Subject: Spraying drone for contract crews

Hello,

Our crews spray rice and vegetables on small farms where a tractor sinks or crushes the rows. We need a battery-powered six-rotor spraying drone and would take 300 a year. It should be a middle-priced product.

It carries 16 litres and must hover with that load for ten minutes. Our chargers are for 12-cell, 44.4 V lithium packs, so it must run on one of those. A full tank should be sprayed out within five minutes, over a swath of at least 4 m from about 2 m above the crop. We fill from a 50 mm hose.

Crews travel by pickup. Packed, the drone must stand on its own feet within a 1.2 m square and 750 mm of height. Packing should need no tools and leave no loose parts, and an arm that is released must not drop on a hand. Ready to fly, it starts from a track 3 m wide. Two people lift it, so please stay under 28 kg with battery and empty tank.

One person must be able to change the battery and refill without tools. Sometimes a flight is broken off, so it has to land on rough ground with a full tank. It works in dust, pesticide and fertiliser and is rinsed from a bucket, never with a jet. A damaged motor must be replaceable at the field with ordinary keys.

The maker we have in mind has milling, turning, routing, laser cutting, bending, sheet forming and an assembly room. Regional suppliers do castings, extrusions, plastic and rubber mouldings, circuit boards, welding and surface treatment.

Regards,
Field operations

---

**What the brief means in numbers**

The mass estimate is 22 kg empty and 38 kg full. Metal arms could bring the empty mass to about 25 kg, so I size the drives for 41 kg: 41 × 9.81 / 6 = 67 N a rotor in hover. For gusts I want about twice that, which is 140 N. The structure is checked at 150 N a rotor.

**Lift and packing**

1. **Propellers of 762 mm on a circle of 824 mm radius.** Neighbouring discs are 62 mm apart and the swept span is 2,410 mm. Hover takes about 5.1 kW, and a 22 Ah pack holds 44.4 × 22 = 977 Wh, or 11.5 minutes. Propellers of 650 mm would need about 6.0 kW and empty the pack in 9.8 minutes. Using the whole 3 m track would allow 959 mm, but the longer arms would use up both packing limits.

2. **Arms fold downward, 406 mm from the centre.** Upward, they would stand about 1,070 mm high. Sideways by 90 degrees, the motors would span about 1,220 mm. A tighter sideways fold fits, but its joint and lock must then carry the thrust moment. Folded down, the aircraft measures 1,091 mm across the propeller screws, and the arm ends hang 52 mm above the floor.

3. **The hinge lies 31 mm under the arm.** Thrust then presses the end faces together. Its moment is 150 N × 0.418 m = 63 N m; over the 51 mm from pin to upper edge that is 1.2 kN on an 8 mm pin. The lock carries only the arm's weight and landing shocks. It is a captive hand screw whose cone draws the halves together, with a sprung ball against shaking loose.

4. **Dry friction holds a released arm, wet friction may not.** Disc springs press two bronze washers with 2.8 kN. At a friction of 0.25 and a mean radius of 5.6 mm, two faces give 7.8 N m against the arm's 6.3 N m.

**Carrying 150 N at the end of an arm**

5. **Aluminium 6061 tubes, 35 × 1.5 mm.** The inner arm is turned from 40 mm tube and keeps that size at its root, where two flats stop it turning. The worst section is where it becomes 35 mm: 150 N × 0.559 m / 1,268 mm³ = 66 MPa.

6. **Two 4 mm phenolic plates, 48 mm apart.** Clamped between them, an arm's 105 N m becomes 2.0 kN in each plate, or 6 MPa over an 84 mm lobe. One thick plate would have to take that moment in bending. The twelve clamp halves are one extruded profile, with seat and plate face milled.

**Motors and blades**

7. **Direct-drive outrunners, 100 rpm a volt.** That gives 0.095 N m an ampere. Hover needs 2.3 N m against a rating of 2.8; 140 N would need 5 N m, or 53 A, from an 80 A controller. A gearbox would add wear and sealing for torque that the motor already has. Two 6901 bearings carry each shaft, and a circlip under the lower one takes the lift.

8. **Moulded PBT-GF30 blades that fold on steel sleeves.** At 3,600 blades a year in two hands, moulds pay. PBT keeps its stiffness when wet. An 82 g blade pulls 0.082 kg × (440 rad/s)² × 0.164 m = 2.6 kN at 4,200 rpm, or 20 MPa over its 128 mm² neck. With lift, the estimate is 51 MPa there and 77 MPa at the edge of the eye's hole, against a short-term strength of 135 MPa. Fatigue and creep are still to be worked out.

**Sixteen litres and a pack that slides out**

9. **The tank hangs between the legs and carries the battery.** The liquid stays near the rotors' centre. A battery on top of the hub would rest on the 2 mm formed canopy and block the electronics. Here it lifts 10.5 mm over the tray's 9.5 mm lip and slides out rearward. The filler stands clear at the front.

10. **One nozzle under each motor.** The downwash carries the drops, and no separate boom has to fold. Six tips at 0.6 l/min and 3 bar spray 3.6 l/min, for which a diaphragm pump of 5 l/min at most is fitted. The fans lie across the line of flight.

11. **Four 20 × 1.5 mm legs, splayed 20 degrees.** A full aircraft puts 100 N on each. At the leg socket's mouth the lever is 171 mm: 17.1 N m / 375 mm³ = 46 MPa, or 137 MPa in a landing at three times the weight. If one skid takes that alone, its two legs bear 274 MPa. The alloy yields at 240 MPa.

**Leads, hoses and splashes**

12. **Motor leads run inside the arms, hoses outside.** A conduit guides the leads through each fold, with 75 mm of slack where folding takes 38 mm. Each 8 mm hose is tied under its arm and passes beside the hinge.

13. **The electronics bay is splash-proof and drained.** Lip seals, glands and bungs keep splashes out, and holes in the lower plate let out what enters. The main feed has no fuse beyond the pack's own protection, because a blown fuse would drop the aircraft.

**Making 300 a year**

- Routed: phenolic plates and deck.
- Extruded, then milled: arm clamps and motor mounts.
- Milled: knuckles, controller housings, leg sockets, hangers, collars, propeller hubs.
- Turned: posts, inner arms, motor parts, lock screws, drop tubes. Vents and flutes are milled afterwards.
- Sawn and drilled: outer arms, legs, skids, cross bar.
- Laser-cut, some bent: lids, propeller plates, tray, pump bracket.
- Formed from ASA sheet: both shells. They need 2 mm walls, draft and trimmed edges.
- Moulded: blades, lenses, leg tees and rubber seals. The tank is rotationally moulded.
- Bought: stators, magnet rings, bearings, controllers, battery, pump, nozzles, avionics, springs, straps, connectors, fittings and screws.

**Assembly and service**

1. Fit posts, power board and leg sockets to the lower plate.
2. Build each motor on its controller housing and plug it in over the outer tube. Its four mount bolts also close the tube clamp.
3. Draw the leads on through the inner arm, join the arm halves and fit the lock.
4. Set the arms on their dowels, plug them in and close the upper plate.
5. Add lower shell, landing gear, tank with pump, hoses and blade straps.
6. Fit avionics, canopy, propellers and battery.

A motor comes off with its controller after four bolts and three plugs. The sump cap screws off by hand with the filter, once its hose and lead are unplugged.

**Check against the brief**

- 300 a year: the chosen processes suit it; machine and assembly hours are still to be added up.
- 16 litres: to be tested by filling the first tank.
- Ten minutes' hover: to be tested. The calculation leaves 13% of the charge.
- 12-cell, 44.4 V pack: met.
- Tank sprayed out in five minutes: 4.4 minutes at 3 bar by calculation; the pump's flow at that pressure is to be measured.
- Swath of 4 m: to be tested.
- 50 mm hose: met; the strainer is 68 mm wide at its narrowest.
- Packed in 1.2 m square and 750 mm: met, 1,091 mm by about 985 mm and about 655 mm high, on its own skids.
- Packing without tools: met. No loose parts: met. Folded blades would need separate foam holders on the road, so each outer arm carries a hook-and-loop strap instead, which keeps both blades against their stops. It takes about 120 mm round arm and hose and 340 mm over the blades; at 550 mm long it has 90 mm left to grip. In flight it is wound up on the arm, 53 mm below the blades, and the downwash blows a loose end away from them.
- Released arm stays up: missed. Below a friction of about 0.20, as wet bronze may have, it falls. Each hinge needs a ratchet that stops the arm on its way down, unless a thumb on the inner arm lifts the pawl. Still to be worked out are the room for teeth and pawl beside the fork, teeth that bear the arm's 6.3 N m, which is 630 N at a radius of 10 mm, and a lever that keeps the thumb out of the fold.
- 3 m track: met, 2.41 m.
- Under 28 kg: met on the estimate of 22 kg, and still at 25 kg; to be weighed.
- Battery and refill without tools: met, by buckle, plug and screw cap.
- Landing full on rough ground: missed if one skid lands first, at 274 MPa against 240. The legs need thicker walls, and are then to be drop-tested.
- Dust, farm chemicals and rinsing: to be tested.
- Motor change with ordinary keys: met.
- Middle price: not costed.

Weak spots that are still open:

- At 44.4 V the motor's no-load speed is 4,440 rpm, so full thrust needs a well-charged pack. What is left late in a flight must be calculated before release.
- All six motors at their 55 A limit draw 330 A, which is the main plug's full peak rating. The controllers' current limit must be set lower.
- A 100 N push on a folded arm's tip puts 145 MPa on the hinge fork, so about 165 N would bend it. It needs thicker cheeks, or the packed arm a rest.

**Blades that may break up, arms that may fall**

Blade flutter is estimated at 5,200 rpm, and 4,700 when warm. That is only 12% above the 4,200 that a thrust of 140 N would take. Blades must be spun to overspeed before flight. I also set the speed controllers to hold the motors to 3,900 rpm at most, so that warm flutter lies 20% higher; that leaves 140 N × (3,900 / 4,200)² = 121 N a rotor, 1.8 times hover. That is less than the 140 N I want for gusts, so the drone mustn't be flown in gusty wind with a full tank. Whether the crews can work that way has yet to be asked; if not, the blades must be stiffer.

The ratchets and the thicker leg walls aren't yet in the model that follows, and they hold up its release.

design.py (build123d, millimetres) builds the pieces and their assembly, and ends with product, the parts list, where each made piece names the folder of its shop programs. Its other words: bodies: what moves as one, the first standing still; joins: how the copies of a body hold; joints: a tree, each at 0 in the pose drawn; stops: copies that meet at the end of a range; followers: pushed along until they touch; cables: drawn only; order: each copy with the way it comes from, and how far; show: about six seconds of the product at work; carries: the load of its use; yearly: how many are made in a year; spec: the ratings, loads, sizes and flows of such a product; drives: what moves each axis; tools: tool points with their payload; balances: it walks, flies, swims or balances. Part 1 of 4:

FILE: design.py
"""Six-rotor crop spraying drone, 16 litres, with arms that fold downward. +x is forward."""

import math
from functools import cache

from build123d import *


# Layout. Along an arm, x counts from the hub's axis and z from the arm's axis.
ARM_Z = 559
ROTOR_R = 824
ARM_ANGLES = (30, 90, 150, 210, 270, 330)  # the first, third and fifth rotor turn clockwise
ROTOR_ANGLES = (17, 39, 79, 97, 70, 15)  # where the blades stand, from +x
HANDLE_ANGLES = (90, 240, 330, 180, 120, 30)  # the click at which each lock handle comes tight, from the arm
PLAY = 0.2  # of a tube in its socket
CLEAR = {3: 3.2, 4: 4.2, 5: 5.3, 6: 6.1}  # close clearance holes
PITCH = {3: 0.5, 4: 0.7, 5: 0.8, 6: 1}

# Hub frame
PLATE_T, PLATE_GAP, PLATE_CORNER = 4, 48, 6
PLATE_LOBE = ((157, 26), (141, 42))  # half of the outline at one arm, 5.5 inside the shells
PLATE_OPENING = 116  # the power board comes out through it
POST_D, POST_THREAD = 6, 12
POST_INNER, POST_OUTER = 70, (134, 30)  # between two arms
LEAD_HOLE_D, LEAD_HOLES = 25, ((-16, 76), (-16, -76))
GLAND_WAYS = {  # through the left and the right lead hole: side, place in the hole, diameter
    "pump": (0, (0, 2.5), 4), "pump throttle": (0, (-4.5, -1), 2), "level": (0, (4.5, -1), 2), "radar": (0, (0, -3.5), 3), "aerial": (0, (0, 7.5), 1.4),
    "plus": (1, (4.5, 0), 7), "minus": (1, (-4.5, 0), 7), "receiver": (1, (0, -7.5), 3), "meter": (1, (0, 7.5), 2),
}
CLAMP_X, CLAMP_L, CLAMP_W, CLAMP_GAP = 127, 46, 54, 1
CLAMP_BOLTS, PINCH_Z, PINCH_SINK, PINCH_THREAD = (36, 45), 20.8, 6, 10
CLAMP_RING, CLAMP_POST, CLAMP_STOCK = 49, 8.5, 0.5  # the profile is an arch between two posts, with stock on its seat and on its plate face
CLAMP_PLAY, CLAMP_LEAD, CLAMP_RELIEF, CLAMP_RELIEF_AT = 0.03, 0.5, 3, 29  # the seat is milled to the arm, and grooves clear the corners of its flats
FOOT_X, FOOT_THREAD, DOWEL_D, DOWEL_L, DOWEL_DEEP, DOWEL_HOLE = 9, 11, 3, 10, 7.5, 3.1  # two dowels, a screw and a shell spacer's stud hold each arm on the lower plate
BAY_DRAIN_D, BAY_DRAIN_AT = 5, (141, 31)  # on either side of each clamp, where water runs when the aircraft leans, and one under the board
BOARD_D, BOARD_T, BOARD_LIFT, BOARD_SCREW_R = 112, 2.6, 6, 49
SOCKET_R, AUX_SOCKETS = 38, ((26, 0), (-26, 0), (9, 20), (-9, 20))
TERMINALS, TERMINAL_W, TERMINAL_H, LUG_T = ((3, -15), (-18, -15)), 15, 11, 2  # plus and minus
TERMINAL_LAND = 2.5  # each bare block stands on copper of its own pole, which reaches so far beyond it
XT60, XT30 = (15.6, 8, 17, 12, 7.2, 3.5), (10.2, 5.2, 8, 10, 5, 2)  # width, thickness, length of the socket and of the plug beyond it, pitch and size of the contacts
SOCKET_HOLE, TERMINAL_HOLE, TERMINAL_PIN, TERMINAL_PITCH = 2.7, 1.5, 1.13, 2.54  # the square pins are 0.1 larger over their corners than the plated holes, which hold 0.05
DECK_SIZE, DECK_T = (84, 136), 2

# Shells: rows of (height over the seam, share of the plan)
SHELL_LOBE = ((168, 30), (151, 47))
SHELL_WALL, SHELL_CORNER, SHELL_EDGE = 2, 12, 8
SHELL_THINNING = 0.4  # of the sheet, over the tips of the lobes
SEAM = 0.6  # from the seam to either rim
CANOPY_ROWS = ((SEAM, 1), (36, 0.965), (56, 0.81), (67, 0.52))
BELLY_ROWS = ((SEAM, 1), (34, 0.97), (45, 0.89))
LEG_WINDOW, LEG_WINDOW_AT, WINDOW_BOTTOM = (54, 84), (61, 120), 31
MANIFOLD_SCREWS = ((-22, 0), (22, 0))
AERIAL_ANGLE, AERIAL_ACROSS, AERIAL_Z, AERIAL_LEAN, AERIAL_HOLE = -60, 16, 14, 11, 6.5
STATUS_Z, STATUS_HOLE = 17, 10
SEAL_T, SEAL_SQUEEZE, SEAL_LIP, SEAL_LIP_T, SEAL_END = 2, 0.35, 4, 2.5, 171.5
SEAL_STRETCH, SEAL_CORNER = 0.7, 8  # a side, over the arm
# The electronics bay is splash-proof and drained. It is closed by the canopy, whose screws have sealing washers, a lip seal in the seam, the root seals, a bung
# round the leads in each arm, and below by the lower plate, which has a seal round its edge and a gland in each lead hole. What still gets in runs out through
# that plate's drains into the wet room under it, and from there through the leg windows
# The seam's strip is bonded in the lower shell, and needs no force between the rims: the canopy's leaning wall bends its upright lip in by 0.9
SEAM_STEM, SEAM_FOOT, SEAM_FOOT_T, SEAM_LEAN = 0.8, 4, 1.5, 8
SEAM_LIP, SEAM_LIP_T, SEAM_LIP_LEAN, SEAM_LEAD, SEAM_LEAD_ANGLE = 6.5, 1.2, 5, 2, 25
PLATE_SEAL = 6.5  # squeezed to 5.5
CANOPY_WASHER = (3.6, 7.5, 1)

# Arms. Their tubes are aluminium, which is as stiff as carbon laminate: a motor rises 3 mm in hover
ARM_D, ARM_WALL = 35, 1.5
ARM_BORE = ARM_D - 2 * ARM_WALL
ROOT_W, ROOT_H = 36, 40  # the root is round with two flats
ROOT_X, ROOT_END, ROOT_ROUND = 96, 178, 265
FOLD_X, FOLD_DROP, FOLD_RANGE = 406, 31, 90
KNUCKLE_D, KNUCKLE_FLAT, KNUCKLE_BORE = 42, 20.5, 28
INNER_L, INNER_SOCKET, OUTER_L, OUTER_SOCKET = 54, 36, 46, 41
SIDE_SCREW_IN = 8  # from the knuckle's mouth; the screws key the bonded tube, and end flush with its bore
KNUCKLE_EDGE = 0.8  # broken where the conduit bends over it
CONDUIT_D, CONDUIT_Z, CONDUIT_START, CONDUIT_END = 13, -7, 120, 500  # sheathes the leads from behind the bung to beyond the fold
BUNG_L, BUNG_WAYS = 8, {"plus": ((2.8, -1), 4), "minus": ((-2.8, -1), 4), "throttle": ((0, 4.5), 2)}  # it seals each lead in a hole of its own
LUG_W, LUG_L, LUG_DEEP, FORK_W, FORK_L, FORK_R, FORK_SLOPE, FORK_HORN, PIN_D, PIN_L = 12, 20, 46, 30, 26, 10, 35, 2, 8, 40
HEEL_PAD = 5  # the folded arm meets only this pad at the lug's foot, 10 to 15 from the pin: 100 N on its tip put 3.7 kN on the pin and 145 MPa on the fork
# The nut is tightened onto the pin's shoulder. Disc springs under the head, four nested pairs in series, then press a sliding bush and two bronze washers onto
# the lug with 2.8 kN over 1.5 of travel. That is 7.8 N m against the 6.3 N m of the arm's weight, at a friction of 0.25. Below 0.20 an unlocked arm falls, and the ratchet against that is still to be drawn
FRICTION_D, FRICTION_T, FORK_PLAY, BUSH_D, BUSH_L, PIN_WASHER = 18, 1, 0.3, 12, 9.5, (6.4, 12, 1.6)
DISC_D, DISC_BORE, DISC_T, DISC_NEST, DISC_PAIRS = 18, 8.2, 1, 2, 4  # the cone is 0.5 high when free
TONGUE_W, TONGUE_T, TONGUE_REACH, TONGUE_ROOT, BOSS_TOP = 18, 6, 19, 14, 34
LOCK_X, LOCK_D, LOCK_HEAD, LOCK_HEAD_H, LOCK_SHANK, LOCK_TURNS = -10, 6, 11, 18.5, 22, 7
LOCK_CONE, LOCK_SEAT, LOCK_DRAW = 14, 12.4, 0.1  # the cone gathers 3 mm, and its seat lies a little outboard, so that it draws the knuckles together
# The screw runs in a key-locking steel insert, M10 x 1.25 outside, whose two keys are driven down through the knuckle's thread so that it can't turn
LOCK_INSERT, LOCK_INSERT_PITCH, LOCK_INSERT_L, LOCK_INSERT_SUNK, LOCK_KEY = 10, 1.25, 10, 0.25, (1, 1.6, 5)
# It is a captive screw: its thread runs out of the insert half a turn before the DIN 6799 clip on its plain pilot arrives, so no hand can jack the clip
LOCK_ENGAGED, LOCK_PILOT, LOCK_GROOVE, LOCK_CLIP_D, LOCK_CLIP_T = 6.5, 4.6, 3.2, 7, 0.6
FLUTES, FLUTE_D, FLUTE_DEEP, FLUTE_TOP = 12, 4, 0.5, 10  # a sprung ball clicks into these, so that the screw can't shake loose
PLUNGER_D, PLUNGER_L, PLUNGER_BALL, PLUNGER_STROKE, PLUNGER_SET, PLUNGER_Z = 5, 12, 3, 0.9, 0.1, 29.8
HANDLE_BAR, HANDLE_D, HANDLE_L, HANDLE_Z = 6, 5, 38, 14
ARM_END = 866
DRAIN_D, DRAIN_X = 3, (778, 856)  # under the open arm, and at the foot of the folded one

# Motor mount. x counts from the rotor's axis.
MOUNT_X, MOUNT_L, MOUNT_W, MOUNT_H, MOUNT_FLANGE, MOUNT_NECK = 2, 80, 46, 24, 4, 30
MOUNT_BOLTS, MOUNT_WINDOW = (42, 40), 10
LEAD_X, LEAD_D = -23, 22  # the speed controller's sockets look down through it into the tube
LID_T, LID_SCREW_X, LID_DRAIN_X = 1.5, -71, -58
HOUSING_X, HOUSING_L, HOUSING_H, HOUSING_WALL, HOUSING_ROOF = -20, 112, 18.5, 2, 4
PHASE_X, PHASE_D, PHASE_SEAT, PHASE_WAY, PILOT_DEEP = -33, 10, 3, 8, 1.8
MOTOR_Z = MOUNT_H + LID_T + HOUSING_H

# Motor. z counts from its foot
MOTOR_D, MOTOR_SCREWS, MOTOR_PILOT = 90, 28, 28
BASE_FLOOR, BASE_RIM, BASE_BOSS_D, BASE_POST_D, BASE_POST_H, BASE_VENTS = 3, 6, 50, 32, 28, 18
STATOR_D, STATOR_H, STATOR_Z, RING_D = 81, 20, 7, 89
BEARING_D, BEARING_W, BEARING_Z, SHAFT_D = 24, 6, (3, 22), 12
PRELOAD_D, PRELOAD_BORE, PRELOAD_T, PRELOAD_H = 23.6, 19.5, 0.3, 1.2  # a wave washer, 2.1 high when free
BELL_D, BELL_TOP, BELL_VENTS, SHAFT_SEAT, SHAFT_HEAD = 91, 36, 6, 13, 16

# Propeller. A pair of blades lifts 67 N at 2900 rpm for 2.3 N m, and 140 N at 4200 rpm for 5 N m. The speed controllers are set to 3900 rpm at most, or 121 N.
# Blades are paired within 0.2 g, and each bell is balanced with epoxy putty.
PROP_D, BLADE_BOLT_X, PROP_SCREWS = 762, 30, 18
HUB_T, HUB_W, HUB_BLOCK, HUB_WINDOW, TOP_T = 7, 26, 31, (8, 6), 3
# A blade turns on a steel sleeve, which its screw and lock nut clamp tight between hub and plate; a wave washer gives the friction
PIVOT_D, PIVOT_PLAY, PIVOT_SINK, PIVOT_SINK_D, BLADE_GAP = 10, 0.2, 3.5, 11, 10
BLADE_ROOT_T, BLADE_EYE, WASHER_D, WASHER_T, SHIM_T = 8, 14, 20, 0.5, 0.3
BLADE_STACK, BLADE_SPRING = 2 * WASHER_T + BLADE_ROOT_T + SHIM_T, (10.5, WASHER_D, 0.2)  # the wave washer is 1.3 high when free
BLADE_NECK = BLADE_BOLT_X - HUB_BLOCK / 2
BLADE_TIP = PROP_D / 2 - BLADE_BOLT_X
BLADE_ROOT_L, BLADE_CHAMFER, BLADE_HEEL = 30, 1, 13.6  # the gate is cut off at a flat on the heel
BLADE_NECK_T, BLADE_TAPER, BLADE_BLEND = 4.5, (13, 25), 60  # the root thins to the neck between these places, with blends of this radius
# A blade of 82 g pulls 1.3 kN in hover and 2.6 kN at 4200 rpm. With the lift, its solid neck of 128 mm2 then bears 30 and 51 MPa, and the edge of the eye's hole 38 and 77,
# where the plastic breaks at 135. Its mass centre lies at 40% of the chord, and flutter sets in at 5200 rpm, or 4700 when warm (7.5 GPa)
BLADE_ROWS = (  # along the blade, leading edge, trailing edge, pitch angle, thickness, share of the aerofoil in a section that begins as the root's
    (BLADE_ROOT_L, BLADE_NECK, -BLADE_NECK, 0, BLADE_NECK_T, 0), (34, 14.9, -15.2, 0.4, 4.5, 0), (42, 17.2, -19.5, 3.5, 4.5, 0.08),
    (53, 20.5, -26.5, 10, 4.5, 0.22), (66, 23.2, -32.3, 16, 4.6, 0.4), (84, 25.6, -37.3, 19, 4.7, 0.65), (108, 27, -41, 19, 4.7, 0.9),
    (160, 26, -40, 15.5, 4.5, 1), (220, 22, -34, 12, 3.6, 1), (280, 17, -27, 10, 2.6, 1), (325, 11, -20, 9, 1.9, 1), (BLADE_TIP, 1, -13, 8.5, 1.6, 1),
)
# Grooves along the pull keep the eye's walls within what the mould feeds. They lie alike in both faces, and run out on a ramp before the neck
BLADE_WEB, BLADE_GROOVE, BLADE_GROOVE_R, BLADE_GROOVE_START, BLADE_RAMP_X, BLADE_RAMP = 3, 1.6, 9.9, 8.3, 23, 8
BLADE_EDGE, BLADE_THICKEST, BLADE_CAMBER = 0.8, 0.24, 0.25  # the blunt edges; the thickest place as a share of the chord; camber as a share of the thickness
BLADE_SHOULDERS = (0.15, 0.85)  # shares of the chord where the root's chamfers run out
BLADE_STRAP_X, BLADE_STRAP_W, BLADE_STRAP_T = 674, 20, 1.5  # holds the folded blades on the road
BLADE_STRAP_TURNS, BLADE_STRAP_PITCH = 4, 1.6  # as it lies on the arm in flight

# Lamp and nozzle
LENS_L, LENS_SPIGOT, LENS_WALL, LAMP_BOARD_D, LAMP_BOARD_T = 16, 6, 2, 31, 1.6
DROP_FLANGE, DROP_SOCKET_D, DROP_H, DROP_SCREWS = (48, 28, 4), 27, 14, 36
DROP_D, DROP_WALL, DROP_TOP, DROP_END, DROP_SLOT_Z = 16, 2, -26, -140, -90
DROP_UPPER_D, DROP_STEP = 20, -72
NOZZLE_TIP_Z, HOSE_D, TIE_X, UNION_AT, UNION_LEAN = -202, 8, (322, 486, 730), (792, 0, -57), 40

# Receiver on the right-hand arm
MAST_ARM, MAST_X, MAST_FOOT, MAST_D, MAST_L = 270, 280, 27, 15, 38
MAST_CLAMP_L, MAST_EAR = 16, 27
STICK_ARM, STICK_X = 90, 204  # the data aerial on the left-hand arm

# Landing gear. Along a leg, z counts from the skid's axis.
LEG_D, LEG_WALL, LEG_X, LEG_SPLAY = 20, 1.5, 55, 20
SKID_Y, SKID_L, SLEEVE_D, SLEEVE_L, SLEEVE_EDGE = 291, 424, 37, 132, 4
SKID_Z = SLEEVE_D / 2
SIN, COS = math.sin(math.radians(LEG_SPLAY)), math.cos(math.radians(LEG_SPLAY))
LEG_TOP = (ARM_Z - PLATE_GAP / 2 - PLATE_T - SKID_Z) / COS  # where the leg's axis meets the lower plate
TEE_D, TEE_L, TEE_H, TEE_COLLAR, TEE_FLOOR, TEE_THROAT, TEE_BOLT_X, TEE_BOLT_Z = 27, 48, 46, 28, 13, 18.4, 17, 35
SOCKET_SIZE, SOCKET_BLOCK, SOCKET_D, SOCKET_L, SOCKET_FLOOR, SOCKET_BOLT = (34, 42), 19, 28, 46, 12, 34
SOCKET_SCREWS = ((-11, -12), (11, -12), (-11, 14), (11, 14))
HANGER_AT, HANGER_T, HANGER_RING, HANGER_BAR, HANGER_LUG = 306, 22, 28, 12, 33
COLLAR_D, COLLAR_T, COLLAR_EAR, COLLAR_BOLT, COLLAR_PINCH, PINCH_EAR = 28, 14, 5, 22, 16, 4
BAR_D, BAR_WALL, BAR_AT, BAR_END = 12, 1.5, 134, 6
RADAR_Y, RADAR_SCREWS, PLUG_AT = 97, 50, 440
LEG_TIE_AT = 380

# Tank: blocks cut by facets, each a point, the heading and the rise of its normal; all are mirrored left to right
TANK_WALL, TANK_BLEND, TANK_TOP = 3, 4, 376
LEDGE_TOP, LEDGE_T, LEDGE_Y, LEDGE_BOLT_Y, LEDGE_SLOT = 296, 22, 177, 164, 10
LEDGE_PLATE, LEDGE_PLATE_IN, LEDGE_WASHER, LEDGE_PAD, SPACER_D, SPACER_L = (36, 19), 3.5, 3, 4, 8, 25  # each bolt draws a plate onto a spacer, which squeezes a soft rubber pad by 1
FRONT_SLOPE, REAR_SLOPE, SIDE_SLOPE = ((115, 0, 192), 0, -47), ((-140, 0, 183), 180, -48), ((0, 150, 272), 90, -17)
TANK_BLOCKS = (  # top, ledge, belt, cheeks and sump: edge radius, facets
    (10, (((0, 0, TANK_TOP), 0, 90), ((0, 108, TANK_TOP), 90, 20), ((116, 0, TANK_TOP), 0, 3), ((98, 104, TANK_TOP), 27, 8),
          ((-126, 0, TANK_TOP), 180, 42), ((-174, 0, 322), 180, 6), ((-146, 126, 320), 143, 6), ((0, 144, 272), 90, -17), ((0, 0, 250), 0, -90))),
    (8, (((0, 0, LEDGE_TOP), 0, 90), ((0, LEDGE_Y, 0), 90, 0), ((86, LEDGE_Y, 0), 45, 0), ((-86, LEDGE_Y, 0), 135, 0),
         ((112, 0, 0), 0, 0), ((-124, 0, 0), 180, 0), ((0, 0, LEDGE_TOP - LEDGE_T), 0, -90))),
    (8, (((0, 0, 286), 0, 90), ((0, 147, 272), 90, -17), ((165, 0, 0), 0, 0), ((165, 0, 256), 0, 55), ((136, 132, 260), 45, 0),
         ((-205, 0, 0), 180, 0), ((-205, 0, 255), 180, 62), ((-170, 122, 260), 116, 0), ((0, 113, 234), 90, -49), ((0, 0, 234), 0, -90))),
    (10, (((0, 0, 288), 0, 90), SIDE_SLOPE, ((0, 129, 198), 90, -45), ((102, 0, 205), 0, -4), ((-112, 0, 205), 180, -4),
          ((92, 0, 178), 0, -47), ((-112, 0, 166), 180, -48), ((0, 0, 160), 0, -90))),
    (10, (((0, 0, 254), 0, 90), FRONT_SLOPE, REAR_SLOPE, ((0, 110, 234), 90, -22), ((72, 0, 152), 0, -81),
          ((0, 75, 152), 90, -71), ((0, 0, 134), 0, -90), ((156, 0, 0), 0, 0), ((-202, 0, 0), 180, 0), ((-168, 119, 0), 116, 0))),
)
NECK_X, NECK_D, NECK_TOP, NECK_OPENING, NECK_ROOT, NECK_ARM_W = 250, 118, 398, 90, 90, 112
NECK_SLOPE, NECK_ARM_TOP = ((176, 0, 242), 0, -58), 371
OUTLET_X, OUTLET_Z, OUTLET_HOLE = -66, 134, 25
FRONT_INSERTS, PUMP_INSERTS, TRAY_INSERTS = (44, 72), (44, 30), (170, 80)
INSERT_D, INSERT_L, POCKET_D, POCKET_L, POCKET_DRILLED = 8, 9.5, 7.2, 14, 11  # knurled inserts are set hot into blind pockets, which are moulded and then drilled to size
TRAY_X, BATTERY_SIZE, BATTERY_HANDLE = -14, (212, 186, 70), 23  # two blocks of six cells side by side, each 206 x 91 x 65, in a thin case: 350 Wh a litre
TRAY_T, TRAY_BEND, TRAY_H, TRAY_PLAY, TRAY_NOTCH, TRAY_CORNER = 1.5, 2, 15, 1, 8, 4  # its four lips stand 9.5 up the battery
GRIP_SIZE, GRIP_Y = (200, 16, 4), 75  # rubber strips under the battery
BRACKET_T, BRACKET_L, BRACKET_W, BRACKET_H, BRACKET_BEND = 2, 64, 56, 46, 3
PUMP_OFF, PUMP_SCREWS, PUMP_PORT = 30, ((-20, 20), (-20, 38)), (-45, 46)  # along the slope, and out from it
STRAP_W, STRAP_T = 20, 1.2

BOTTOM = (Align.CENTER, Align.CENTER, Align.MIN)
TOP = (Align.CENTER, Align.CENTER, Align.MAX)


def polar(r, angle, across=0):
    a = math.radians(angle)
    return r * math.cos(a) - across * math.sin(a), r * math.sin(a) + across * math.cos(a)


def grid(along, across):
    return [(sx * along / 2, sy * across / 2) for sx in (-1, 1) for sy in (-1, 1)]


POSTS_INNER = [polar(POST_INNER, a - 30) for a in ARM_ANGLES]
POSTS_OUTER = [polar(POST_OUTER[0], a - 30, s * POST_OUTER[1]) for a in ARM_ANGLES for s in (-1, 1)]
DECK_POSTS = [p for p in POSTS_INNER if abs(p[1]) > 1]
CLAMP_HOLES = [polar(CLAMP_X + u, a, v) for a in ARM_ANGLES for u, v in grid(*CLAMP_BOLTS)]
PINCH_Y = CLAMP_BOLTS[1] / 2
FOOT_TAPS, FOOT_DOWELS = ([(s * FOOT_X, s * side * PINCH_Y) for s in (-1, 1)] for side in (1, -1))
FOOT_HOLES, DOWEL_HOLES = ([polar(CLAMP_X + u, a, -v) for a in ARM_ANGLES for u, v in places] for places in (FOOT_TAPS, FOOT_DOWELS))
SHELL_SCREWS = POSTS_INNER + FOOT_HOLES[1::2]  # round the middle of the floor, and under each arm
BAY_DRAINS = [(0, 0), *(polar(BAY_DRAIN_AT[0], a, s * BAY_DRAIN_AT[1]) for a in ARM_ANGLES for s in (-1, 1))]
BOARD_HOLES = [polar(BOARD_SCREW_R, a) for a in (0, 120, 240)]
SOCKET_Y = SKID_Y - LEG_TOP * SIN
SOCKET_HOLES = [(sx * LEG_X + u, sy * (SOCKET_Y + v)) for sy in (1, -1) for sx in (1, -1) for u, v in SOCKET_SCREWS]


def turned(outline):
    """A solid of revolution about z, from (radius, z) corners."""
    with BuildPart() as part:
        with BuildSketch(Plane.XZ) as half:
            Polygon(*outline, align=None)
        revolve(half.sketch, Axis.Z)
    return part.part


def rod(d, length, at=(0, 0, 0), along=(0, 0, 1)):
    return Solid.make_cylinder(d / 2, length, Plane(at, z_dir=along))


def seat(d, depth, at=(0, 0, 0), along=(0, 0, 1), lead=0.3):
    """A bore with a lead-in at its mouth."""
    return Plane(at, z_dir=along) * turned([(0, 0), (d / 2 + lead, 0), (d / 2, lead), (d / 2, depth), (0, depth)])


# ---------------------------------------------------------------- shells and tank


def lobed(lobe, corner, share=1.0):
    """The hub's plan: a lobe at each arm."""
    half = [(x, -y) for x, y in lobe[::-1]] + list(lobe)
    with BuildSketch() as plan:
        Polygon(*[polar(x * share, a, y * share) for a in ARM_ANGLES for x, y in half], align=None)
        fillet(plan.vertices(), corner)
    return plan.sketch


@cache
def shell_body(rows, wall=0, past=0):
    """The solid of a shell, or with wall the room in it; past carries it on below the seam."""
    r = (SHELL_LOBE[0][0] + SHELL_LOBE[1][0]) / 2
    line = [Vector(share * r, z) for z, share in rows]
    inward = [(b - a).normalized().rotate(Axis.Z, 90) for a, b in zip(line, line[1:])] + [Vector(0, -1)]
    line = [line[0] + Vector(wall / inward[0].X, 0), *(p + (m + n) * (wall / (1 + m.dot(n))) for p, m, n in zip(line[1:], inward, inward[1:]))]
    line[0] += (line[0] - line[1]) * (past / line[1].Y)
    tip, flank = SHELL_LOBE
    lobe = ((tip[0] + SHELL_THINNING, tip[1] - SHELL_THINNING), flank) if wall else SHELL_LOBE
    with BuildPart() as body:
        loft([Plane.XY.offset(p.Y) * lobed(lobe, SHELL_CORNER, p.X / r) for p in line], ruled=True)
        fillet([e for ring in body.edges().filter_by(Plane.XY).group_by(Axis.Z)[1:] for e in ring], SHELL_EDGE - wall)
    return body.part


def root_section(grow=0.0):
    """The arm's root, seen along the arm."""
    with BuildSketch() as section:
        Circle(ROOT_H / 2 + grow)
        Rectangle(ROOT_W + 2 * grow, 2 * ROOT_H, mode=Mode.INTERSECT)
    return section.sketch


def shell_wall(rows, angle, z, across=0):
    """The inner face of a shell between two arms, at that height; its normal points outward."""
    r = polar(SHELL_LOBE[1][0], -30, SHELL_LOBE[1][1])[0]
    lean = r * (1 - rows[1][1]) / rows[1][0]
    outer = Plane((*polar(r - lean * z, angle, across), z), x_dir=(*polar(0, angle, 1), 0), z_dir=(*polar(1, angle), lean))
    return outer.offset(-SHELL_WALL)


NOTCH_W, NOTCH_H, NOTCH_R = ROOT_W + 2 * (SEAL_T - SEAL_SQUEEZE), ROOT_H / 2 + SEAL_T - SEAL_SQUEEZE, 10


def shell(rows):
    with BuildPart() as part:
        add(shell_body(rows))
        add(shell_body(rows, SHELL_WALL, 1), mode=Mode.SUBTRACT)
        with BuildSketch(*[Plane(Rot(0, 0, angle) * Plane.YZ.offset(SHELL_LOBE[0][0] - 12).location) for angle in ARM_ANGLES]):
            RectangleRounded(NOTCH_W, 2 * NOTCH_H, NOTCH_R)
        extrude(amount=20, mode=Mode.SUBTRACT)
    return part.part


def make_canopy():
    with BuildPart() as canopy:
        add(shell(CANOPY_ROWS))
        with Locations(*DECK_POSTS):
            Cylinder(CLEAR[3] / 2, 100, align=BOTTOM, mode=Mode.SUBTRACT)
        with Locations(shell_wall(CANOPY_ROWS, AERIAL_ANGLE, AERIAL_Z, AERIAL_ACROSS)):
            Cylinder(AERIAL_HOLE / 2, 10, mode=Mode.SUBTRACT)
    return canopy.part


LEG_WINDOWS = grid(2 * LEG_WINDOW_AT[0], 2 * LEG_WINDOW_AT[1])
FLOOR_HOLES = [(x, -y) for x, y in SHELL_SCREWS]


def leg_window():
    with BuildSketch() as window:
        RectangleRounded(*LEG_WINDOW, 8)
    return window.sketch


def make_lower_shell():
    """Drawn floor up, as it lies on its tool."""
    with BuildPart() as belly:
        add(shell(BELLY_ROWS))
        with BuildSketch(Plane.XY.offset(WINDOW_BOTTOM)):
            with Locations(*LEG_WINDOWS):
                add(leg_window())
            with Locations(*LEAD_HOLES):  # the pair lies alike either way up
                Circle(LEAD_HOLE_D / 2)
            with Locations(*FLOOR_HOLES):
                Circle(CLEAR[3] / 2)
            with Locations(*MANIFOLD_SCREWS):
                Circle(CLEAR[4] / 2)
        extrude(amount=30, mode=Mode.SUBTRACT)
        with Locations(shell_wall(BELLY_ROWS, 0, STATUS_Z)):
            Cylinder(STATUS_HOLE / 2, 10, mode=Mode.SUBTRACT)
    return belly.part


def make_seam_seal():
    """A strip from one root seal to the next: a foot in the lower shell, a stem that lies on its rim, and a lip that stands upright until the canopy bends it."""
    inside = shell_body(BELLY_ROWS, SHELL_WALL).faces().sort_by(Axis.Z)[0]
    wall = Pos(0, 0, -SEAM - inside.center().Z) * -inside
    rim, lip = Pos(0, 0, -SEAM) * offset(lobed(SHELL_LOBE, SHELL_CORNER), -0.2), offset(wall, -0.1)
    hollows = offset(lip, -SEAM_LIP_T), offset(wall, -SEAM_FOOT_T)
    with BuildPart() as strip:
        extrude(rim, SEAM_STEM)
        extrude(lip, 2 * SEAM + SEAM_LIP, taper=SEAM_LIP_LEAN)
        extrude(strip.faces().sort_by(Axis.Z)[-1], SEAM_LEAD, taper=SEAM_LEAD_ANGLE)
        extrude(hollows[0], 2 * SEAM + SEAM_LIP + SEAM_LEAD, taper=SEAM_LIP_LEAN, mode=Mode.SUBTRACT)
        for section, mode in ((wall, Mode.ADD), (hollows[1], Mode.SUBTRACT)):
            extrude(section, -SEAM_FOOT, taper=SEAM_LEAN, mode=mode)
        with BuildSketch():
            apex, (x, y) = ROOT_W + 2 * SEAL_T, polar(200, 30)
            Polygon((apex, 0), (apex + x, -y), (apex + x, y), align=None)
        extrude(amount=2 * SEAM_LIP, both=True, mode=Mode.INTERSECT)
    return strip.part


def facet(point, heading, rise, side=1):
    x, y = polar(math.cos(math.radians(rise)), side * heading)
    return Plane((point[0], side * point[1], point[2]), x_dir=(*polar(0, side * heading, 1), 0), z_dir=(x, y, math.sin(math.radians(rise))))


def tank_block(radius, facets, wall):
    with BuildPart() as core:
        Box(1000, 1000, 1000)
        for point, heading, rise in facets:
            for side in (1, -1) if heading % 180 else (1,):
                split(bisect_by=facet(point, heading, rise, side).offset(-radius), keep=Keep.BOTTOM)
        offset(amount=radius - wall, kind=Kind.ARC)
    return core.part


def tank_neck(wall):
    """The duct from the tank and the filler tower at its end, on one sloping underside."""
    slope = facet(*NECK_SLOPE)
    with BuildPart() as tower:
        with Locations((NECK_X, 0, NECK_TOP - wall)):
            Cylinder(NECK_D / 2 - wall, 200, align=TOP)
        split(bisect_by=slope.offset(-wall - 1), keep=Keep.BOTTOM)
        fillet(tower.edges().sort_by(Axis.Z)[-1], 6 - wall)
        fillet(tower.edges().filter_by(GeomType.ELLIPSE), 14 - wall)
    side = ((NECK_X, NECK_ARM_W / 2 - 1, 0), 86, 0)
    duct = (((0, 0, NECK_ARM_TOP), 0, 90), NECK_SLOPE, side, ((NECK_ROOT, 0, 0), 180, 0), ((NECK_X + 22, 0, 0), 0, 0), ((NECK_X + 22, 44, 0), 50, 0), ((0, 0, 240), 0, -90))
    return tank_block(14, duct, wall), tower.part


@cache
def tank_body(wall=0):
    top, *others = *(tank_block(*b, wall) for b in TANK_BLOCKS), *tank_neck(wall)
    with BuildPart() as body:
        add(top)
        for block in others:
            add(block)
            fillet(body.edges(Select.NEW), TANK_BLEND + wall)
        with BuildSketch(Plane.XY.offset(LEDGE_TOP - LEDGE_T - 2)):  # sealed slots for the hanger bolts
            with Locations(*grid(2 * LEG_X, 2 * (LEDGE_BOLT_Y + 15))):
                SlotCenterToCenter(30, LEDGE_SLOT + 2 * wall, rotation=90)
        extrude(amount=LEDGE_T + 4, mode=Mode.SUBTRACT)
        fillet(body.edges(Select.NEW), 1)
    return body.part


def slope_seats(slope, pattern):
    return [facet(*slope).location * Pos(v, u) for u, v in grid(*pattern)]


TRAY_SEATS = [Pos(TRAY_X + x, y, TANK_TOP) for x, y in grid(*TRAY_INSERTS)]
PUMP_SEATS = slope_seats(REAR_SLOPE, PUMP_INSERTS)
INSERT_SEATS = slope_seats(FRONT_SLOPE, FRONT_INSERTS) + PUMP_SEATS + TRAY_SEATS


def insert_pocket(wall=0):
    """The pocket as it is moulded, or with wall the plastic that closes round it."""
    with BuildPart() as pocket:
        with Locations((0, 0, -wall / 2)):
            Cylinder(POCKET_D / 2 + wall, POCKET_L + wall / 2, align=TOP)
        fillet(pocket.edges().sort_by(Axis.Z)[0], 3 + wall)
    return pocket.part


def make_tank():
    """Its only openings are the filler and the outlet."""
    with BuildPart() as tank:
        add(tank_body())
        add(tank_body(TANK_WALL), mode=Mode.SUBTRACT)
        add(rod(NECK_OPENING, 10, (NECK_X, 0, NECK_TOP - 8)), mode=Mode.SUBTRACT)
        add(rod(OUTLET_HOLE, 10, (OUTLET_X, 0, OUTLET_Z - 2)), mode=Mode.SUBTRACT)
        with Locations(*INSERT_SEATS):
            add(insert_pocket(TANK_WALL))
            add(insert_pocket(), mode=Mode.SUBTRACT)
            Cylinder(INSERT_D / 2, POCKET_DRILLED, align=TOP, mode=Mode.SUBTRACT)
    return tank.part


# ---------------------------------------------------------------- hub frame


def hub_plate():
    with BuildSketch() as plate:
        add(lobed(PLATE_LOBE, PLATE_CORNER))
        with Locations(*POSTS_INNER, *POSTS_OUTER):
            Circle(CLEAR[3] / 2, mode=Mode.SUBTRACT)
        with Locations(*CLAMP_HOLES):
            Circle(CLEAR[4] / 2, mode=Mode.SUBTRACT)
    return plate.sketch


def make_lower_plate():
    with BuildPart() as plate:
        with BuildSketch():
            add(hub_plate())
            for d, places in ((CLEAR[4], SOCKET_HOLES), (CLEAR[3], BOARD_HOLES + FOOT_HOLES), (DOWEL_HOLE, DOWEL_HOLES), (LEAD_HOLE_D, LEAD_HOLES), (BAY_DRAIN_D, BAY_DRAINS)):
                with Locations(*places):
                    Circle(d / 2, mode=Mode.SUBTRACT)
        extrude(amount=PLATE_T)
    return plate.part


def make_plate_seal():
    """A hollow strip round the lower plate's edge, drawn solid"""
    with BuildPart() as seal:
        with BuildSketch():
            add(lobed(PLATE_LOBE, PLATE_CORNER))
            offset(amount=PLATE_SEAL)
            add(lobed(PLATE_LOBE, PLATE_CORNER), mode=Mode.SUBTRACT)
        extrude(amount=PLATE_T)
    return seal.part


def make_upper_plate():
    with BuildPart() as plate:
        with BuildSketch():
            add(hub_plate())
            Circle(PLATE_OPENING / 2, mode=Mode.SUBTRACT)
        extrude(amount=PLATE_T)
    return plate.part


def make_deck():
    with BuildPart() as deck:
        with BuildSketch():
            RectangleRounded(*DECK_SIZE, 7)
            with Locations(*DECK_POSTS):
                Circle(CLEAR[3] / 2, mode=Mode.SUBTRACT)
        extrude(amount=DECK_T)
    return deck.part


def make_post():
    with BuildPart() as post:
        Cylinder(POST_D / 2, PLATE_GAP, align=BOTTOM)
        for z in (0, PLATE_GAP - POST_THREAD):
            add(rod(3, POST_THREAD, (0, 0, z)), mode=Mode.SUBTRACT)
    return post.part


def root_clamp_section():
    """As it is extruded."""
    high = (PLATE_GAP - CLAMP_GAP) / 2 + CLAMP_STOCK
    with BuildSketch() as section:
        Circle(CLAMP_RING / 2)
        with Locations((0, CLAMP_GAP / 2)):
            Rectangle(CLAMP_W, CLAMP_W, align=(Align.CENTER, Align.MAX), mode=Mode.SUBTRACT)
            with GridLocations(CLAMP_W - CLAMP_POST, 0, 2, 1):
                Rectangle(CLAMP_POST, high, align=(Align.CENTER, Align.MIN))
        fillet(section.vertices().filter_by(lambda v: abs(math.hypot(v.X, v.Y) - CLAMP_RING / 2) < 0.01 and CLAMP_GAP < v.Y < high), 1.5)
        add(root_section(-CLAMP_STOCK), mode=Mode.SUBTRACT)
        with Locations(*[polar(ROOT_H / 2, angle) for angle in (CLAMP_RELIEF_AT, 180 - CLAMP_RELIEF_AT)]):
            Circle(CLAMP_RELIEF / 2, mode=Mode.SUBTRACT)
        fillet(section.vertices().filter_by(lambda v: v.Y > high or v.Y < CLAMP_GAP), CLAMP_STOCK)
    return section.sketch


def make_root_clamp():
    """Two of these, one turned over, close on the arm with a screw from each side. Seat and plate face are milled."""
    mouth = ROOT_W / 2 + CLAMP_PLAY + CLAMP_LEAD
    with BuildPart() as clamp:
        extrude(Plane.YZ * root_clamp_section(), CLAMP_L / 2, both=True)
        split(bisect_by=Plane.XY.offset(PLATE_GAP / 2), keep=Keep.BOTTOM)
        with BuildSketch(Plane.YZ):
            add(root_section(CLAMP_PLAY))
            with Locations((0, CLAMP_GAP / 2)):
                Trapezoid(2 * mouth, CLAMP_LEAD, 45, align=(Align.CENTER, Align.MIN))
        extrude(amount=CLAMP_L / 2, both=True, mode=Mode.SUBTRACT)
        with Locations(*grid(*CLAMP_BOLTS)):
            Hole(CLEAR[4] / 2, PLATE_GAP)
        add(rod(3, PLATE_GAP, (0, -PINCH_Y, 0)), mode=Mode.SUBTRACT)
        add(rod(CLEAR[3], PLATE_GAP, (0, -PINCH_Y, PINCH_THREAD)), mode=Mode.SUBTRACT)
        with Locations((0, PINCH_Y, PLATE_GAP / 2)):
            CounterBoreHole(CLEAR[3] / 2, PINCH_SINK / 2, PLATE_GAP / 2 - PINCH_Z, PLATE_GAP)
        for d, depth, places in ((3, FOOT_THREAD, FOOT_TAPS), (DOWEL_D, DOWEL_DEEP, FOOT_DOWELS)):
            with Locations(*[(x, y, PLATE_GAP / 2) for x, y in places]):
                Cylinder(d / 2, depth, align=TOP, mode=Mode.SUBTRACT)
    return clamp.part


def make_root_seal():
    """Along z from the clamp's face; its lip lies outside the shells."""
    length = SEAL_END - CLAMP_X - CLAMP_L / 2
    with BuildPart() as seal:
        for grow, start in ((SEAL_T, 0), (SEAL_LIP, length - SEAL_LIP_T)):
            with BuildSketch(Plane.XY.offset(start)):
                RectangleRounded(ROOT_W + 2 * grow, ROOT_H + 2 * grow, SEAL_CORNER + grow)
            extrude(amount=length - start)
        extrude(root_section(-SEAL_STRETCH), length, mode=Mode.SUBTRACT)
    return seal.part


BIG_SOCKETS = [Rot(0, 0, a) * Pos(SOCKET_R, 0, 0) * Rot(0, 0, -90) for a in ARM_ANGLES]
TERMINAL_PINS = sorted((((i - 2.5) * TERMINAL_PITCH, (j - 2.5) * TERMINAL_PITCH) for i in range(6) for j in range(6)), key=lambda p: math.hypot(*p))
SMALL_SOCKETS = [Pos(*p) * Rot(0, 0, 180 + 90 * (p[1] == 0)) for p in AUX_SOCKETS]  # the bevelled end stands on the board's minus pad, away from the fuse


def make_power_board():
    with BuildPart() as board:
        with BuildSketch():
            Circle(BOARD_D / 2)
            with Locations(*BOARD_HOLES):
                Circle(CLEAR[3] / 2, mode=Mode.SUBTRACT)
            with Locations(*TERMINALS), Locations(*TERMINAL_PINS):
                Circle(TERMINAL_HOLE / 2, mode=Mode.SUBTRACT)
            for (*_, pitch, _), places in ((XT60, BIG_SOCKETS), (XT30, SMALL_SOCKETS)):
                with Locations(*places), GridLocations(pitch, 0, 2, 1):
                    Circle(SOCKET_HOLE / 2, mode=Mode.SUBTRACT)
        extrude(amount=BOARD_T)
    return board.part


# ---------------------------------------------------------------- arms

INNER_ARM_L = FOLD_X - INNER_L + INNER_SOCKET - ROOT_X
OUTER_ARM_X = FOLD_X + OUTER_L - OUTER_SOCKET
INNER_BOLT_X, OUTER_BOLT_X = SIDE_SCREW_IN - INNER_L, OUTER_L - SIDE_SCREW_IN
ROOT_HEEL = CLAMP_X - CLAMP_L / 2 - ROOT_X  # stays round, and lies behind the clamp
ARM_OUTLINE = [(ARM_BORE / 2, INNER_ARM_L), (ARM_D / 2 - 0.4, INNER_ARM_L), (ARM_D / 2, INNER_ARM_L - 0.4), (ARM_D / 2, ROOT_ROUND - ROOT_X),
               (ROOT_H / 2, ROOT_END - ROOT_X), (ROOT_H / 2, 0), (ARM_BORE / 2, 0)]


def cross_hole(size, at, along, length=60):
    return rod(CLEAR[size], length, Vector(at) - Vector(along) * length / 2, along)


def make_inner_arm():
    """Along z from its heel."""
    with BuildPart() as arm:
        add(turned(ARM_OUTLINE))
        with Locations((0, 0, ROOT_HEEL)), GridLocations(ROOT_W + 10, 0, 2, 1):
            Box(10, ROOT_H, INNER_ARM_L, align=BOTTOM, mode=Mode.SUBTRACT)
        add(cross_hole(3, (0, 0, FOLD_X + INNER_BOLT_X - ROOT_X), (1, 0, 0)), mode=Mode.SUBTRACT)
    return arm.part


def tube(d, wall, length, along=(0, 0, 1)):
    return rod(d, length, along=along) - rod(d - 2 * wall, length, along=along)


PIN_HOLES_X = [ROTOR_R + s * DROP_SCREWS / 2 - OUTER_ARM_X for s in (-1, 1)]
DRAINS = [(DRAIN_X[0] - OUTER_ARM_X, (0, 0, -1)), *((DRAIN_X[1] - OUTER_ARM_X, (0, s, 0)) for s in (-1, 1))]


def make_outer_arm():
    with BuildPart() as arm:
        add(tube(ARM_D, ARM_WALL, ARM_END - OUTER_ARM_X, (1, 0, 0)))
        add(cross_hole(3, (FOLD_X + OUTER_BOLT_X - OUTER_ARM_X, 0, 0), (0, 1, 0)), mode=Mode.SUBTRACT)
        for x, along in DRAINS:
            add(rod(DRAIN_D, ARM_D, (x, 0, 0), along), mode=Mode.SUBTRACT)
        with Locations((ROTOR_R + LEAD_X - OUTER_ARM_X, 0, 0)):
            Cylinder(LEAD_D / 2, ARM_D, align=BOTTOM, mode=Mode.SUBTRACT)
        with Locations(*[(x, 0, 0) for x in PIN_HOLES_X]):  # the drop flange's screws end here and key the mount
            Cylinder(CLEAR[3] / 2, ARM_D, align=TOP, mode=Mode.SUBTRACT)
    return arm.part


def knuckle_section(web=None, pads=False):
    """The barrel with its two flats. web: (width, height over the axis) of a rib on it; pads widens the flats."""
    r = KNUCKLE_D / 2
    with BuildSketch() as section:
        Circle(r)
        Rectangle(KNUCKLE_D, 2 * KNUCKLE_FLAT, mode=Mode.INTERSECT)
        if pads:
            x, y = polar(r, 45)
            half = [(x, -y), (x, y), (x + y - KNUCKLE_FLAT, KNUCKLE_FLAT)]
            Polygon(*half, *((-u, v) for u, v in half[::-1]), (-half[2][0], -KNUCKLE_FLAT), (half[2][0], -KNUCKLE_FLAT), align=None)
        if web:
            with Locations((0, web[1] / 2)):
                Rectangle(web[0], abs(web[1]))
            fillet(section.vertices().filter_by(lambda v: abs(abs(v.X) - web[0] / 2) < 0.01 and abs(v.Y) < KNUCKLE_FLAT - 0.1), 4.2)
    return section.sketch


HEEL, LUG_ROOT = FOLD_DROP - KNUCKLE_FLAT, -KNUCKLE_FLAT - 2  # the outer knuckle's flat meets the heel when folded


def make_inner_knuckle():
    with BuildPart() as knuckle:
        extrude(Plane.YZ * knuckle_section(), -INNER_L)
        extrude(Plane.YZ * knuckle_section(pads=True), -LUG_L)
        with BuildSketch(Plane.XZ) as lug:
            pad = HEEL_PAD - LUG_DEEP
            Polygon((-LUG_L, -15), (-LUG_L, LUG_ROOT), (-2, -LUG_DEEP), (HEEL, -LUG_DEEP), (HEEL, pad), (FORK_R, pad), (FORK_R, -FOLD_DROP), (0, -FOLD_DROP), (0, -15), align=None)
            fillet(lug.vertices().group_by(Axis.Y)[0].sort_by(Axis.X)[0], 4)
            with Locations((0, -FOLD_DROP)):
                Circle(FORK_R)
        extrude(amount=LUG_W / 2, both=True)
        add(seat(ARM_D + PLAY, INNER_SOCKET, (-INNER_L, 0, 0), (1, 0, 0), 0.4), mode=Mode.SUBTRACT)
        add(seat(KNUCKLE_BORE, INNER_L, along=(-1, 0, 0), lead=KNUCKLE_EDGE), mode=Mode.SUBTRACT)
        add(rod(PIN_D, 30, (0, -15, -FOLD_DROP), (0, 1, 0)), mode=Mode.SUBTRACT)
        add(rod(LOCK_INSERT, 30, (LOCK_X, 0, 0)), mode=Mode.SUBTRACT)
        add(rod(3, 60, (INNER_BOLT_X, -30, 0), (0, 1, 0)), mode=Mode.SUBTRACT)
    return knuckle.part


TONGUE_Z = KNUCKLE_FLAT + 0.1
TONGUE_TOP, SEAT_X, LOCK_SLOT = TONGUE_Z + TONGUE_T, LOCK_X + LOCK_DRAW, LOCK_D + 0.5
LOCK_Z = TONGUE_TOP - (LOCK_SEAT - LOCK_D) / 2 + 0.8 * LOCK_DRAW  # the foot of the cone, as it bears on the inboard horns of its seat
CHEEK_Y = LUG_W / 2 + FRICTION_T
DISCS, DISC_PITCH = DISC_NEST * DISC_PAIRS, (PIN_L - FORK_W / 2 - CHEEK_Y - BUSH_L) / DISC_PAIRS
DISC_CONE = DISC_PITCH - DISC_NEST * DISC_T


def make_outer_knuckle():
    with BuildPart() as knuckle:
        extrude(Plane.YZ * knuckle_section(), OUTER_L)
        extrude(Plane.YZ * knuckle_section((FORK_W, -KNUCKLE_FLAT)), FORK_L)
        with BuildSketch(Plane.XZ):  # the fork's cheeks, with their gussets
            with Locations((0, -FOLD_DROP)):
                Circle(FORK_R)
            x, z = polar(FORK_R, 90 + 2 * math.degrees(math.atan(FORK_HORN / FORK_R)))
            Polygon((0, -FOLD_DROP), (0, FORK_R - FOLD_DROP), (-FORK_HORN, FORK_R - FOLD_DROP), (x, z - FOLD_DROP), align=None)
            x, z = polar(FORK_R, FORK_SLOPE - 90)
            Polygon((0, -KNUCKLE_FLAT), (0, -FOLD_DROP), (x, z - FOLD_DROP), (FORK_L, z - FOLD_DROP + (FORK_L - x) * math.tan(math.radians(FORK_SLOPE))), (FORK_L, -KNUCKLE_FLAT), align=None)
        extrude(amount=FORK_W / 2, both=True)
        with Locations((0, FORK_PLAY / 2, -KNUCKLE_FLAT)):
            Box(100, 2 * CHEEK_Y + FORK_PLAY, 30, align=TOP, mode=Mode.SUBTRACT)
        extrude(Plane.YZ * knuckle_section((TONGUE_W, BOSS_TOP)), TONGUE_ROOT)
        with BuildSketch(Plane.XY.offset(TONGUE_Z)) as tongue:
            with Locations(((TONGUE_ROOT - TONGUE_REACH) / 2, 0)):
                Rectangle(TONGUE_ROOT + TONGUE_REACH, TONGUE_W)
            fillet(tongue.vertices().group_by(Axis.X)[0], 4)
            with Locations((SEAT_X - 10, 0)):  # open slot for the lock screw's shank
                SlotCenterToCenter(20, LOCK_SLOT, mode=Mode.SUBTRACT)
        extrude(amount=TONGUE_T)
        with Locations((SEAT_X, 0, TONGUE_TOP)):
            Cone(LOCK_D / 2, LOCK_SEAT / 2, (LOCK_SEAT - LOCK_D) / 2, align=TOP, mode=Mode.SUBTRACT)
        add(rod(PLUNGER_D, TONGUE_ROOT, (0, 0, PLUNGER_Z), (1, 0, 0)), mode=Mode.SUBTRACT)
        add(seat(ARM_D + PLAY, OUTER_SOCKET, (OUTER_L, 0, 0), (-1, 0, 0), 0.4), mode=Mode.SUBTRACT)
        add(seat(KNUCKLE_BORE, OUTER_L, along=(1, 0, 0), lead=KNUCKLE_EDGE), mode=Mode.SUBTRACT)
        add(rod(PIN_D, 40, (0, -20, -FOLD_DROP), (0, 1, 0)), mode=Mode.SUBTRACT)
        add(rod(BUSH_D, 20, (0, 0, -FOLD_DROP), (0, 1, 0)), mode=Mode.SUBTRACT)
        add(rod(3, 60, (OUTER_BOLT_X, -30, 0), (0, 1, 0)), mode=Mode.SUBTRACT)
    return knuckle.part


LOCK_INSERT_Z = KNUCKLE_FLAT - LOCK_INSERT_SUNK - LOCK_INSERT_L
LOCK_THREAD_END = KNUCKLE_FLAT - LOCK_INSERT_SUNK - LOCK_ENGAGED - LOCK_Z

LOCK_OUTLINE = [(0, -LOCK_SHANK), (LOCK_PILOT / 2 - 0.3, -LOCK_SHANK), (LOCK_PILOT / 2, 0.3 - LOCK_SHANK), (LOCK_PILOT / 2, LOCK_THREAD_END - (LOCK_D - LOCK_PILOT) / 2),
                (LOCK_D / 2, LOCK_THREAD_END), (LOCK_D / 2, 0), (LOCK_CONE / 2, (LOCK_CONE - LOCK_D) / 2), (LOCK_CONE / 2, FLUTE_TOP), (LOCK_HEAD / 2, FLUTE_TOP),
                (LOCK_HEAD / 2, LOCK_HEAD_H - 0.8), (LOCK_HEAD / 2 - 0.8, LOCK_HEAD_H), (0, LOCK_HEAD_H)]
LOCK_CLIP_Z = LOCK_INSERT_Z - LOCK_TURNS * PITCH[LOCK_D] - LOCK_CLIP_T - LOCK_Z  # the clip meets the insert when the tongue is free
FLUTE_PLACES = [polar((LOCK_CONE + FLUTE_D) / 2 - FLUTE_DEEP, 360 * i / FLUTES) for i in range(FLUTES)]


def make_lock_screw():
    with BuildPart() as screw:
        add(turned(LOCK_OUTLINE))
        with Locations((0, 0, LOCK_CLIP_Z)):
            add(tube(LOCK_CONE, (LOCK_CONE - LOCK_GROOVE) / 2, LOCK_CLIP_T + 0.05), mode=Mode.SUBTRACT)
        with Locations(*FLUTE_PLACES):
            Cylinder(FLUTE_D / 2, FLUTE_TOP, align=BOTTOM, mode=Mode.SUBTRACT)
        add(rod(HANDLE_D, 20, (-10, 0, HANDLE_Z), (1, 0, 0)), mode=Mode.SUBTRACT)
    return screw.part


HANDLE_SEAT = (HANDLE_D - 0.05) / 2  # room for the retaining compound
HANDLE_OUTLINE = [(0, 0), (HANDLE_SEAT - 0.3, 0), (HANDLE_SEAT, 0.6), (HANDLE_SEAT, LOCK_HEAD), (HANDLE_BAR / 2, LOCK_HEAD),
                  (HANDLE_BAR / 2, HANDLE_L - 0.8), (HANDLE_BAR / 2 - 0.8, HANDLE_L), (0, HANDLE_L)]


def make_lock_handle():
    return turned(HANDLE_OUTLINE)


# ---------------------------------------------------------------- motor mount


def mount_section():
    """Half of the tube clamp: a barrel under a flange."""
    with BuildSketch() as section:
        Circle(KNUCKLE_D / 2)
        Rectangle(MOUNT_NECK, MOUNT_H, align=(Align.CENTER, Align.MIN))
        with Locations((0, MOUNT_H - MOUNT_FLANGE / 2)):
            Rectangle(MOUNT_W, MOUNT_FLANGE)
        fillet(section.vertices().filter_by(lambda v: abs(abs(v.X) - MOUNT_NECK / 2) < 0.01), 2)
        Circle(ARM_D / 2 + 0.03, mode=Mode.SUBTRACT)
        with Locations((0, CLAMP_GAP / 2)):
            Rectangle(2 * MOUNT_W, 2 * MOUNT_H, align=(Align.CENTER, Align.MAX), mode=Mode.SUBTRACT)
        fillet(section.vertices().filter_by(lambda v: abs(v.X) > MOUNT_W / 2 - 0.1 or v.Y < CLAMP_GAP), 0.5)
    return section.sketch


WINDOW_TOP = MOUNT_H - MOUNT_FLANGE - 2.5


def mount_half():
    with BuildPart() as half:
        extrude(Plane.YZ.offset(MOUNT_X) * mount_section(), MOUNT_L / 2, both=True)
        with Locations(*grid(*MOUNT_BOLTS)):
            Cylinder(MOUNT_WINDOW / 2, WINDOW_TOP, align=BOTTOM, mode=Mode.SUBTRACT)
            Hole(CLEAR[3] / 2, 2 * MOUNT_H)
    return half.part


def make_saddle():
    with BuildPart() as saddle:
        add(mount_half())
        add(rod(LEAD_D, MOUNT_H, (LEAD_X, 0, 0)), mode=Mode.SUBTRACT)
    return saddle.part


def make_clamp_cap():
    with BuildPart() as cap:
        add(mount_half())
        with GridLocations(DROP_SCREWS, 0, 2, 1):
            Hole(1.5, 2 * MOUNT_H)
    return cap.part


def housing_plan(inset=0):
    with BuildSketch() as plan:
        with Locations((HOUSING_X, 0)):
            RectangleRounded(HOUSING_L - 2 * inset, MOUNT_W - 2 * inset, 6 - inset)
    return plan.sketch


HOUSING_TAPS = [*grid(*MOUNT_BOLTS), (LID_SCREW_X, 0)]
HOUSING_THREAD = 12


def make_housing():
    """The speed controller's housing, open below; the motor stands on its roof."""
    with BuildPart() as housing:
        extrude(housing_plan(), HOUSING_H)
        with BuildSketch() as pocket:
            add(housing_plan(HOUSING_WALL))
            with Locations(*HOUSING_TAPS):
                Circle(3.8, mode=Mode.SUBTRACT)
            fillet(pocket.vertices().filter_by(lambda v: any(math.dist((v.X, v.Y), p) < 3.9 for p in HOUSING_TAPS)), 3.2)
        extrude(amount=HOUSING_H - HOUSING_ROOF, mode=Mode.SUBTRACT)
        with Locations(*HOUSING_TAPS):
            Cylinder(1.5, HOUSING_THREAD, align=BOTTOM, mode=Mode.SUBTRACT)
        for d, places in ((PHASE_WAY, [(PHASE_X, 0)]), (CLEAR[4], grid(MOTOR_SCREWS, MOTOR_SCREWS))):
            with Locations(*places):
                Hole(d / 2, 2 * HOUSING_H)
        for d, depth, x in ((MOTOR_PILOT, PILOT_DEEP, 0), (PHASE_D, PHASE_SEAT, PHASE_X)):
            add(seat(d, depth, (x, 0, HOUSING_H), (0, 0, -1)), mode=Mode.SUBTRACT)
    return housing.part


def make_housing_lid():
    with BuildPart() as lid:
        with BuildSketch():
            add(housing_plan())
            for d, places in ((CLEAR[3], HOUSING_TAPS), (LEAD_D, [(LEAD_X, 0)]), (DRAIN_D, [(LID_DRAIN_X, 0)])):
                with Locations(*places):
                    Circle(d / 2, mode=Mode.SUBTRACT)
        extrude(amount=LID_T)
    return lid.part


# ---------------------------------------------------------------- motor and propeller


def vent(inner, outer, count, spoke, corner):
    """One of count windows between two radii, with spokes of that width between them."""
    with BuildSketch() as window:
        Circle(outer)
        Circle(inner, mode=Mode.SUBTRACT)
        half = 180 / count
        apex = spoke / 2 / math.sin(math.radians(half))
        x, y = polar(2 * outer, half)
        Polygon((apex, 0), (apex + x, -y), (apex + x, y), align=None, mode=Mode.INTERSECT)
        fillet(window.vertices(), corner)
    return window.sketch


BASE_VENT = (27, MOTOR_D / 2 + 4, BASE_VENTS, 3.5, 2.6)
BELL_VENT = (22, 36, BELL_VENTS, 8, 3.5)
# The lower bearing carries the lift in 24 M7; it is pressed in last, by both rings at once. The upper one comes in on the shaft, and slides in 24 H7 on a wave washer.
SEAT_R, SLIDE_R, POST_R, PRELOAD_Z = BEARING_D / 2 - 0.005, BEARING_D / 2 + 0.005, BASE_POST_D / 2 - 0.03, BEARING_Z[1] - PRELOAD_H
BASE_OUTLINE = [(SEAT_R + 0.4, -1.5), (MOTOR_PILOT / 2 - 0.03, -1.5), (MOTOR_PILOT / 2 - 0.03, 0), (MOTOR_D / 2 - 1, 0), (MOTOR_D / 2, 1), (MOTOR_D / 2, BASE_RIM),
                (MOTOR_D / 2 - 2.5, BASE_RIM), (MOTOR_D / 2 - 2.5, BASE_FLOOR), (BASE_BOSS_D / 2, BASE_FLOOR), (BASE_BOSS_D / 2, STATOR_Z), (POST_R, STATOR_Z),
                (POST_R, BASE_POST_H - 0.5), (POST_R - 0.5, BASE_POST_H), (SLIDE_R + 0.4, BASE_POST_H), (SLIDE_R, BASE_POST_H - 0.4), (SLIDE_R, PRELOAD_Z),
                (SEAT_R - 1.5, PRELOAD_Z), (SEAT_R - 1.5, BEARING_Z[0] + BEARING_W), (SEAT_R, BEARING_Z[0] + BEARING_W), (SEAT_R, -1.1)]


def make_motor_base():
    with BuildPart() as base:
        add(turned(BASE_OUTLINE))
        with BuildSketch():
            with PolarLocations(0, BASE_VENTS):
                add(vent(*BASE_VENT))
        extrude(amount=BASE_FLOOR + 0.4, mode=Mode.SUBTRACT)
        with Locations(*grid(MOTOR_SCREWS, MOTOR_SCREWS)):
            Hole(2, 2 * STATOR_Z)
    return base.part


RING_TOP = STATOR_Z + STATOR_H
BELL_STEPS = ((7.7, 19, BASE_POST_H + 1.5), (19, 38.5, BELL_TOP - 3.5))  # recesses over the post and over the windings: radii and height
BELL_OUTLINE = [(SHAFT_SEAT / 2, BASE_POST_H), (BELL_STEPS[0][0], BASE_POST_H), *((r, z) for *radii, z in BELL_STEPS for r in radii), (BELL_STEPS[1][1], BASE_POST_H),
                (RING_D / 2 - 2, BASE_POST_H), (RING_D / 2 - 2, RING_TOP), (RING_D / 2 + 0.03, RING_TOP), (RING_D / 2 + 0.03, RING_TOP - 3), (BELL_D / 2, RING_TOP - 3),
                (BELL_D / 2, RING_TOP + 3), (37.5, BELL_TOP - 1), (22, BELL_TOP), (SHAFT_SEAT / 2 + 0.4, BELL_TOP), (SHAFT_SEAT / 2, BELL_TOP - 0.4)]


def make_bell_cap():
    with BuildPart() as cap:
        add(turned(BELL_OUTLINE))
        with BuildSketch(Plane.XY.offset(RING_TOP)):
            with PolarLocations(0, BELL_VENTS):
                add(vent(*BELL_VENT))
            with Locations(*grid(PROP_SCREWS, PROP_SCREWS)):
                Circle(1.5)
        extrude(amount=BELL_TOP, mode=Mode.SUBTRACT)
    return cap.part


CLIP_GROOVE, CLIP_SLOT = 11.5, 1.1  # DIN 471, 12 x 1
JOURNAL_R = (SHAFT_D + 0.005) / 2  # 12 k5, ground
SHAFT_OUTLINE = [(0, 0), (SHAFT_D / 2 - 0.5, 0), (JOURNAL_R, 0.5), (JOURNAL_R, BEARING_Z[0] - CLIP_SLOT), (CLIP_GROOVE / 2, BEARING_Z[0] - CLIP_SLOT),
                 (CLIP_GROOVE / 2, BEARING_Z[0]), (JOURNAL_R, BEARING_Z[0]), (JOURNAL_R, BASE_POST_H + 0.5), (SHAFT_SEAT / 2 + 0.02, BASE_POST_H + 1.5),
                 (SHAFT_SEAT / 2 + 0.02, BELL_TOP), (SHAFT_HEAD / 2 - 0.03, BELL_TOP), (SHAFT_HEAD / 2 - 0.03, BELL_TOP + 2.5), (SHAFT_HEAD / 2 - 0.5, BELL_TOP + 3), (0, BELL_TOP + 3)]


def make_rotor_shaft():
    return turned(SHAFT_OUTLINE)
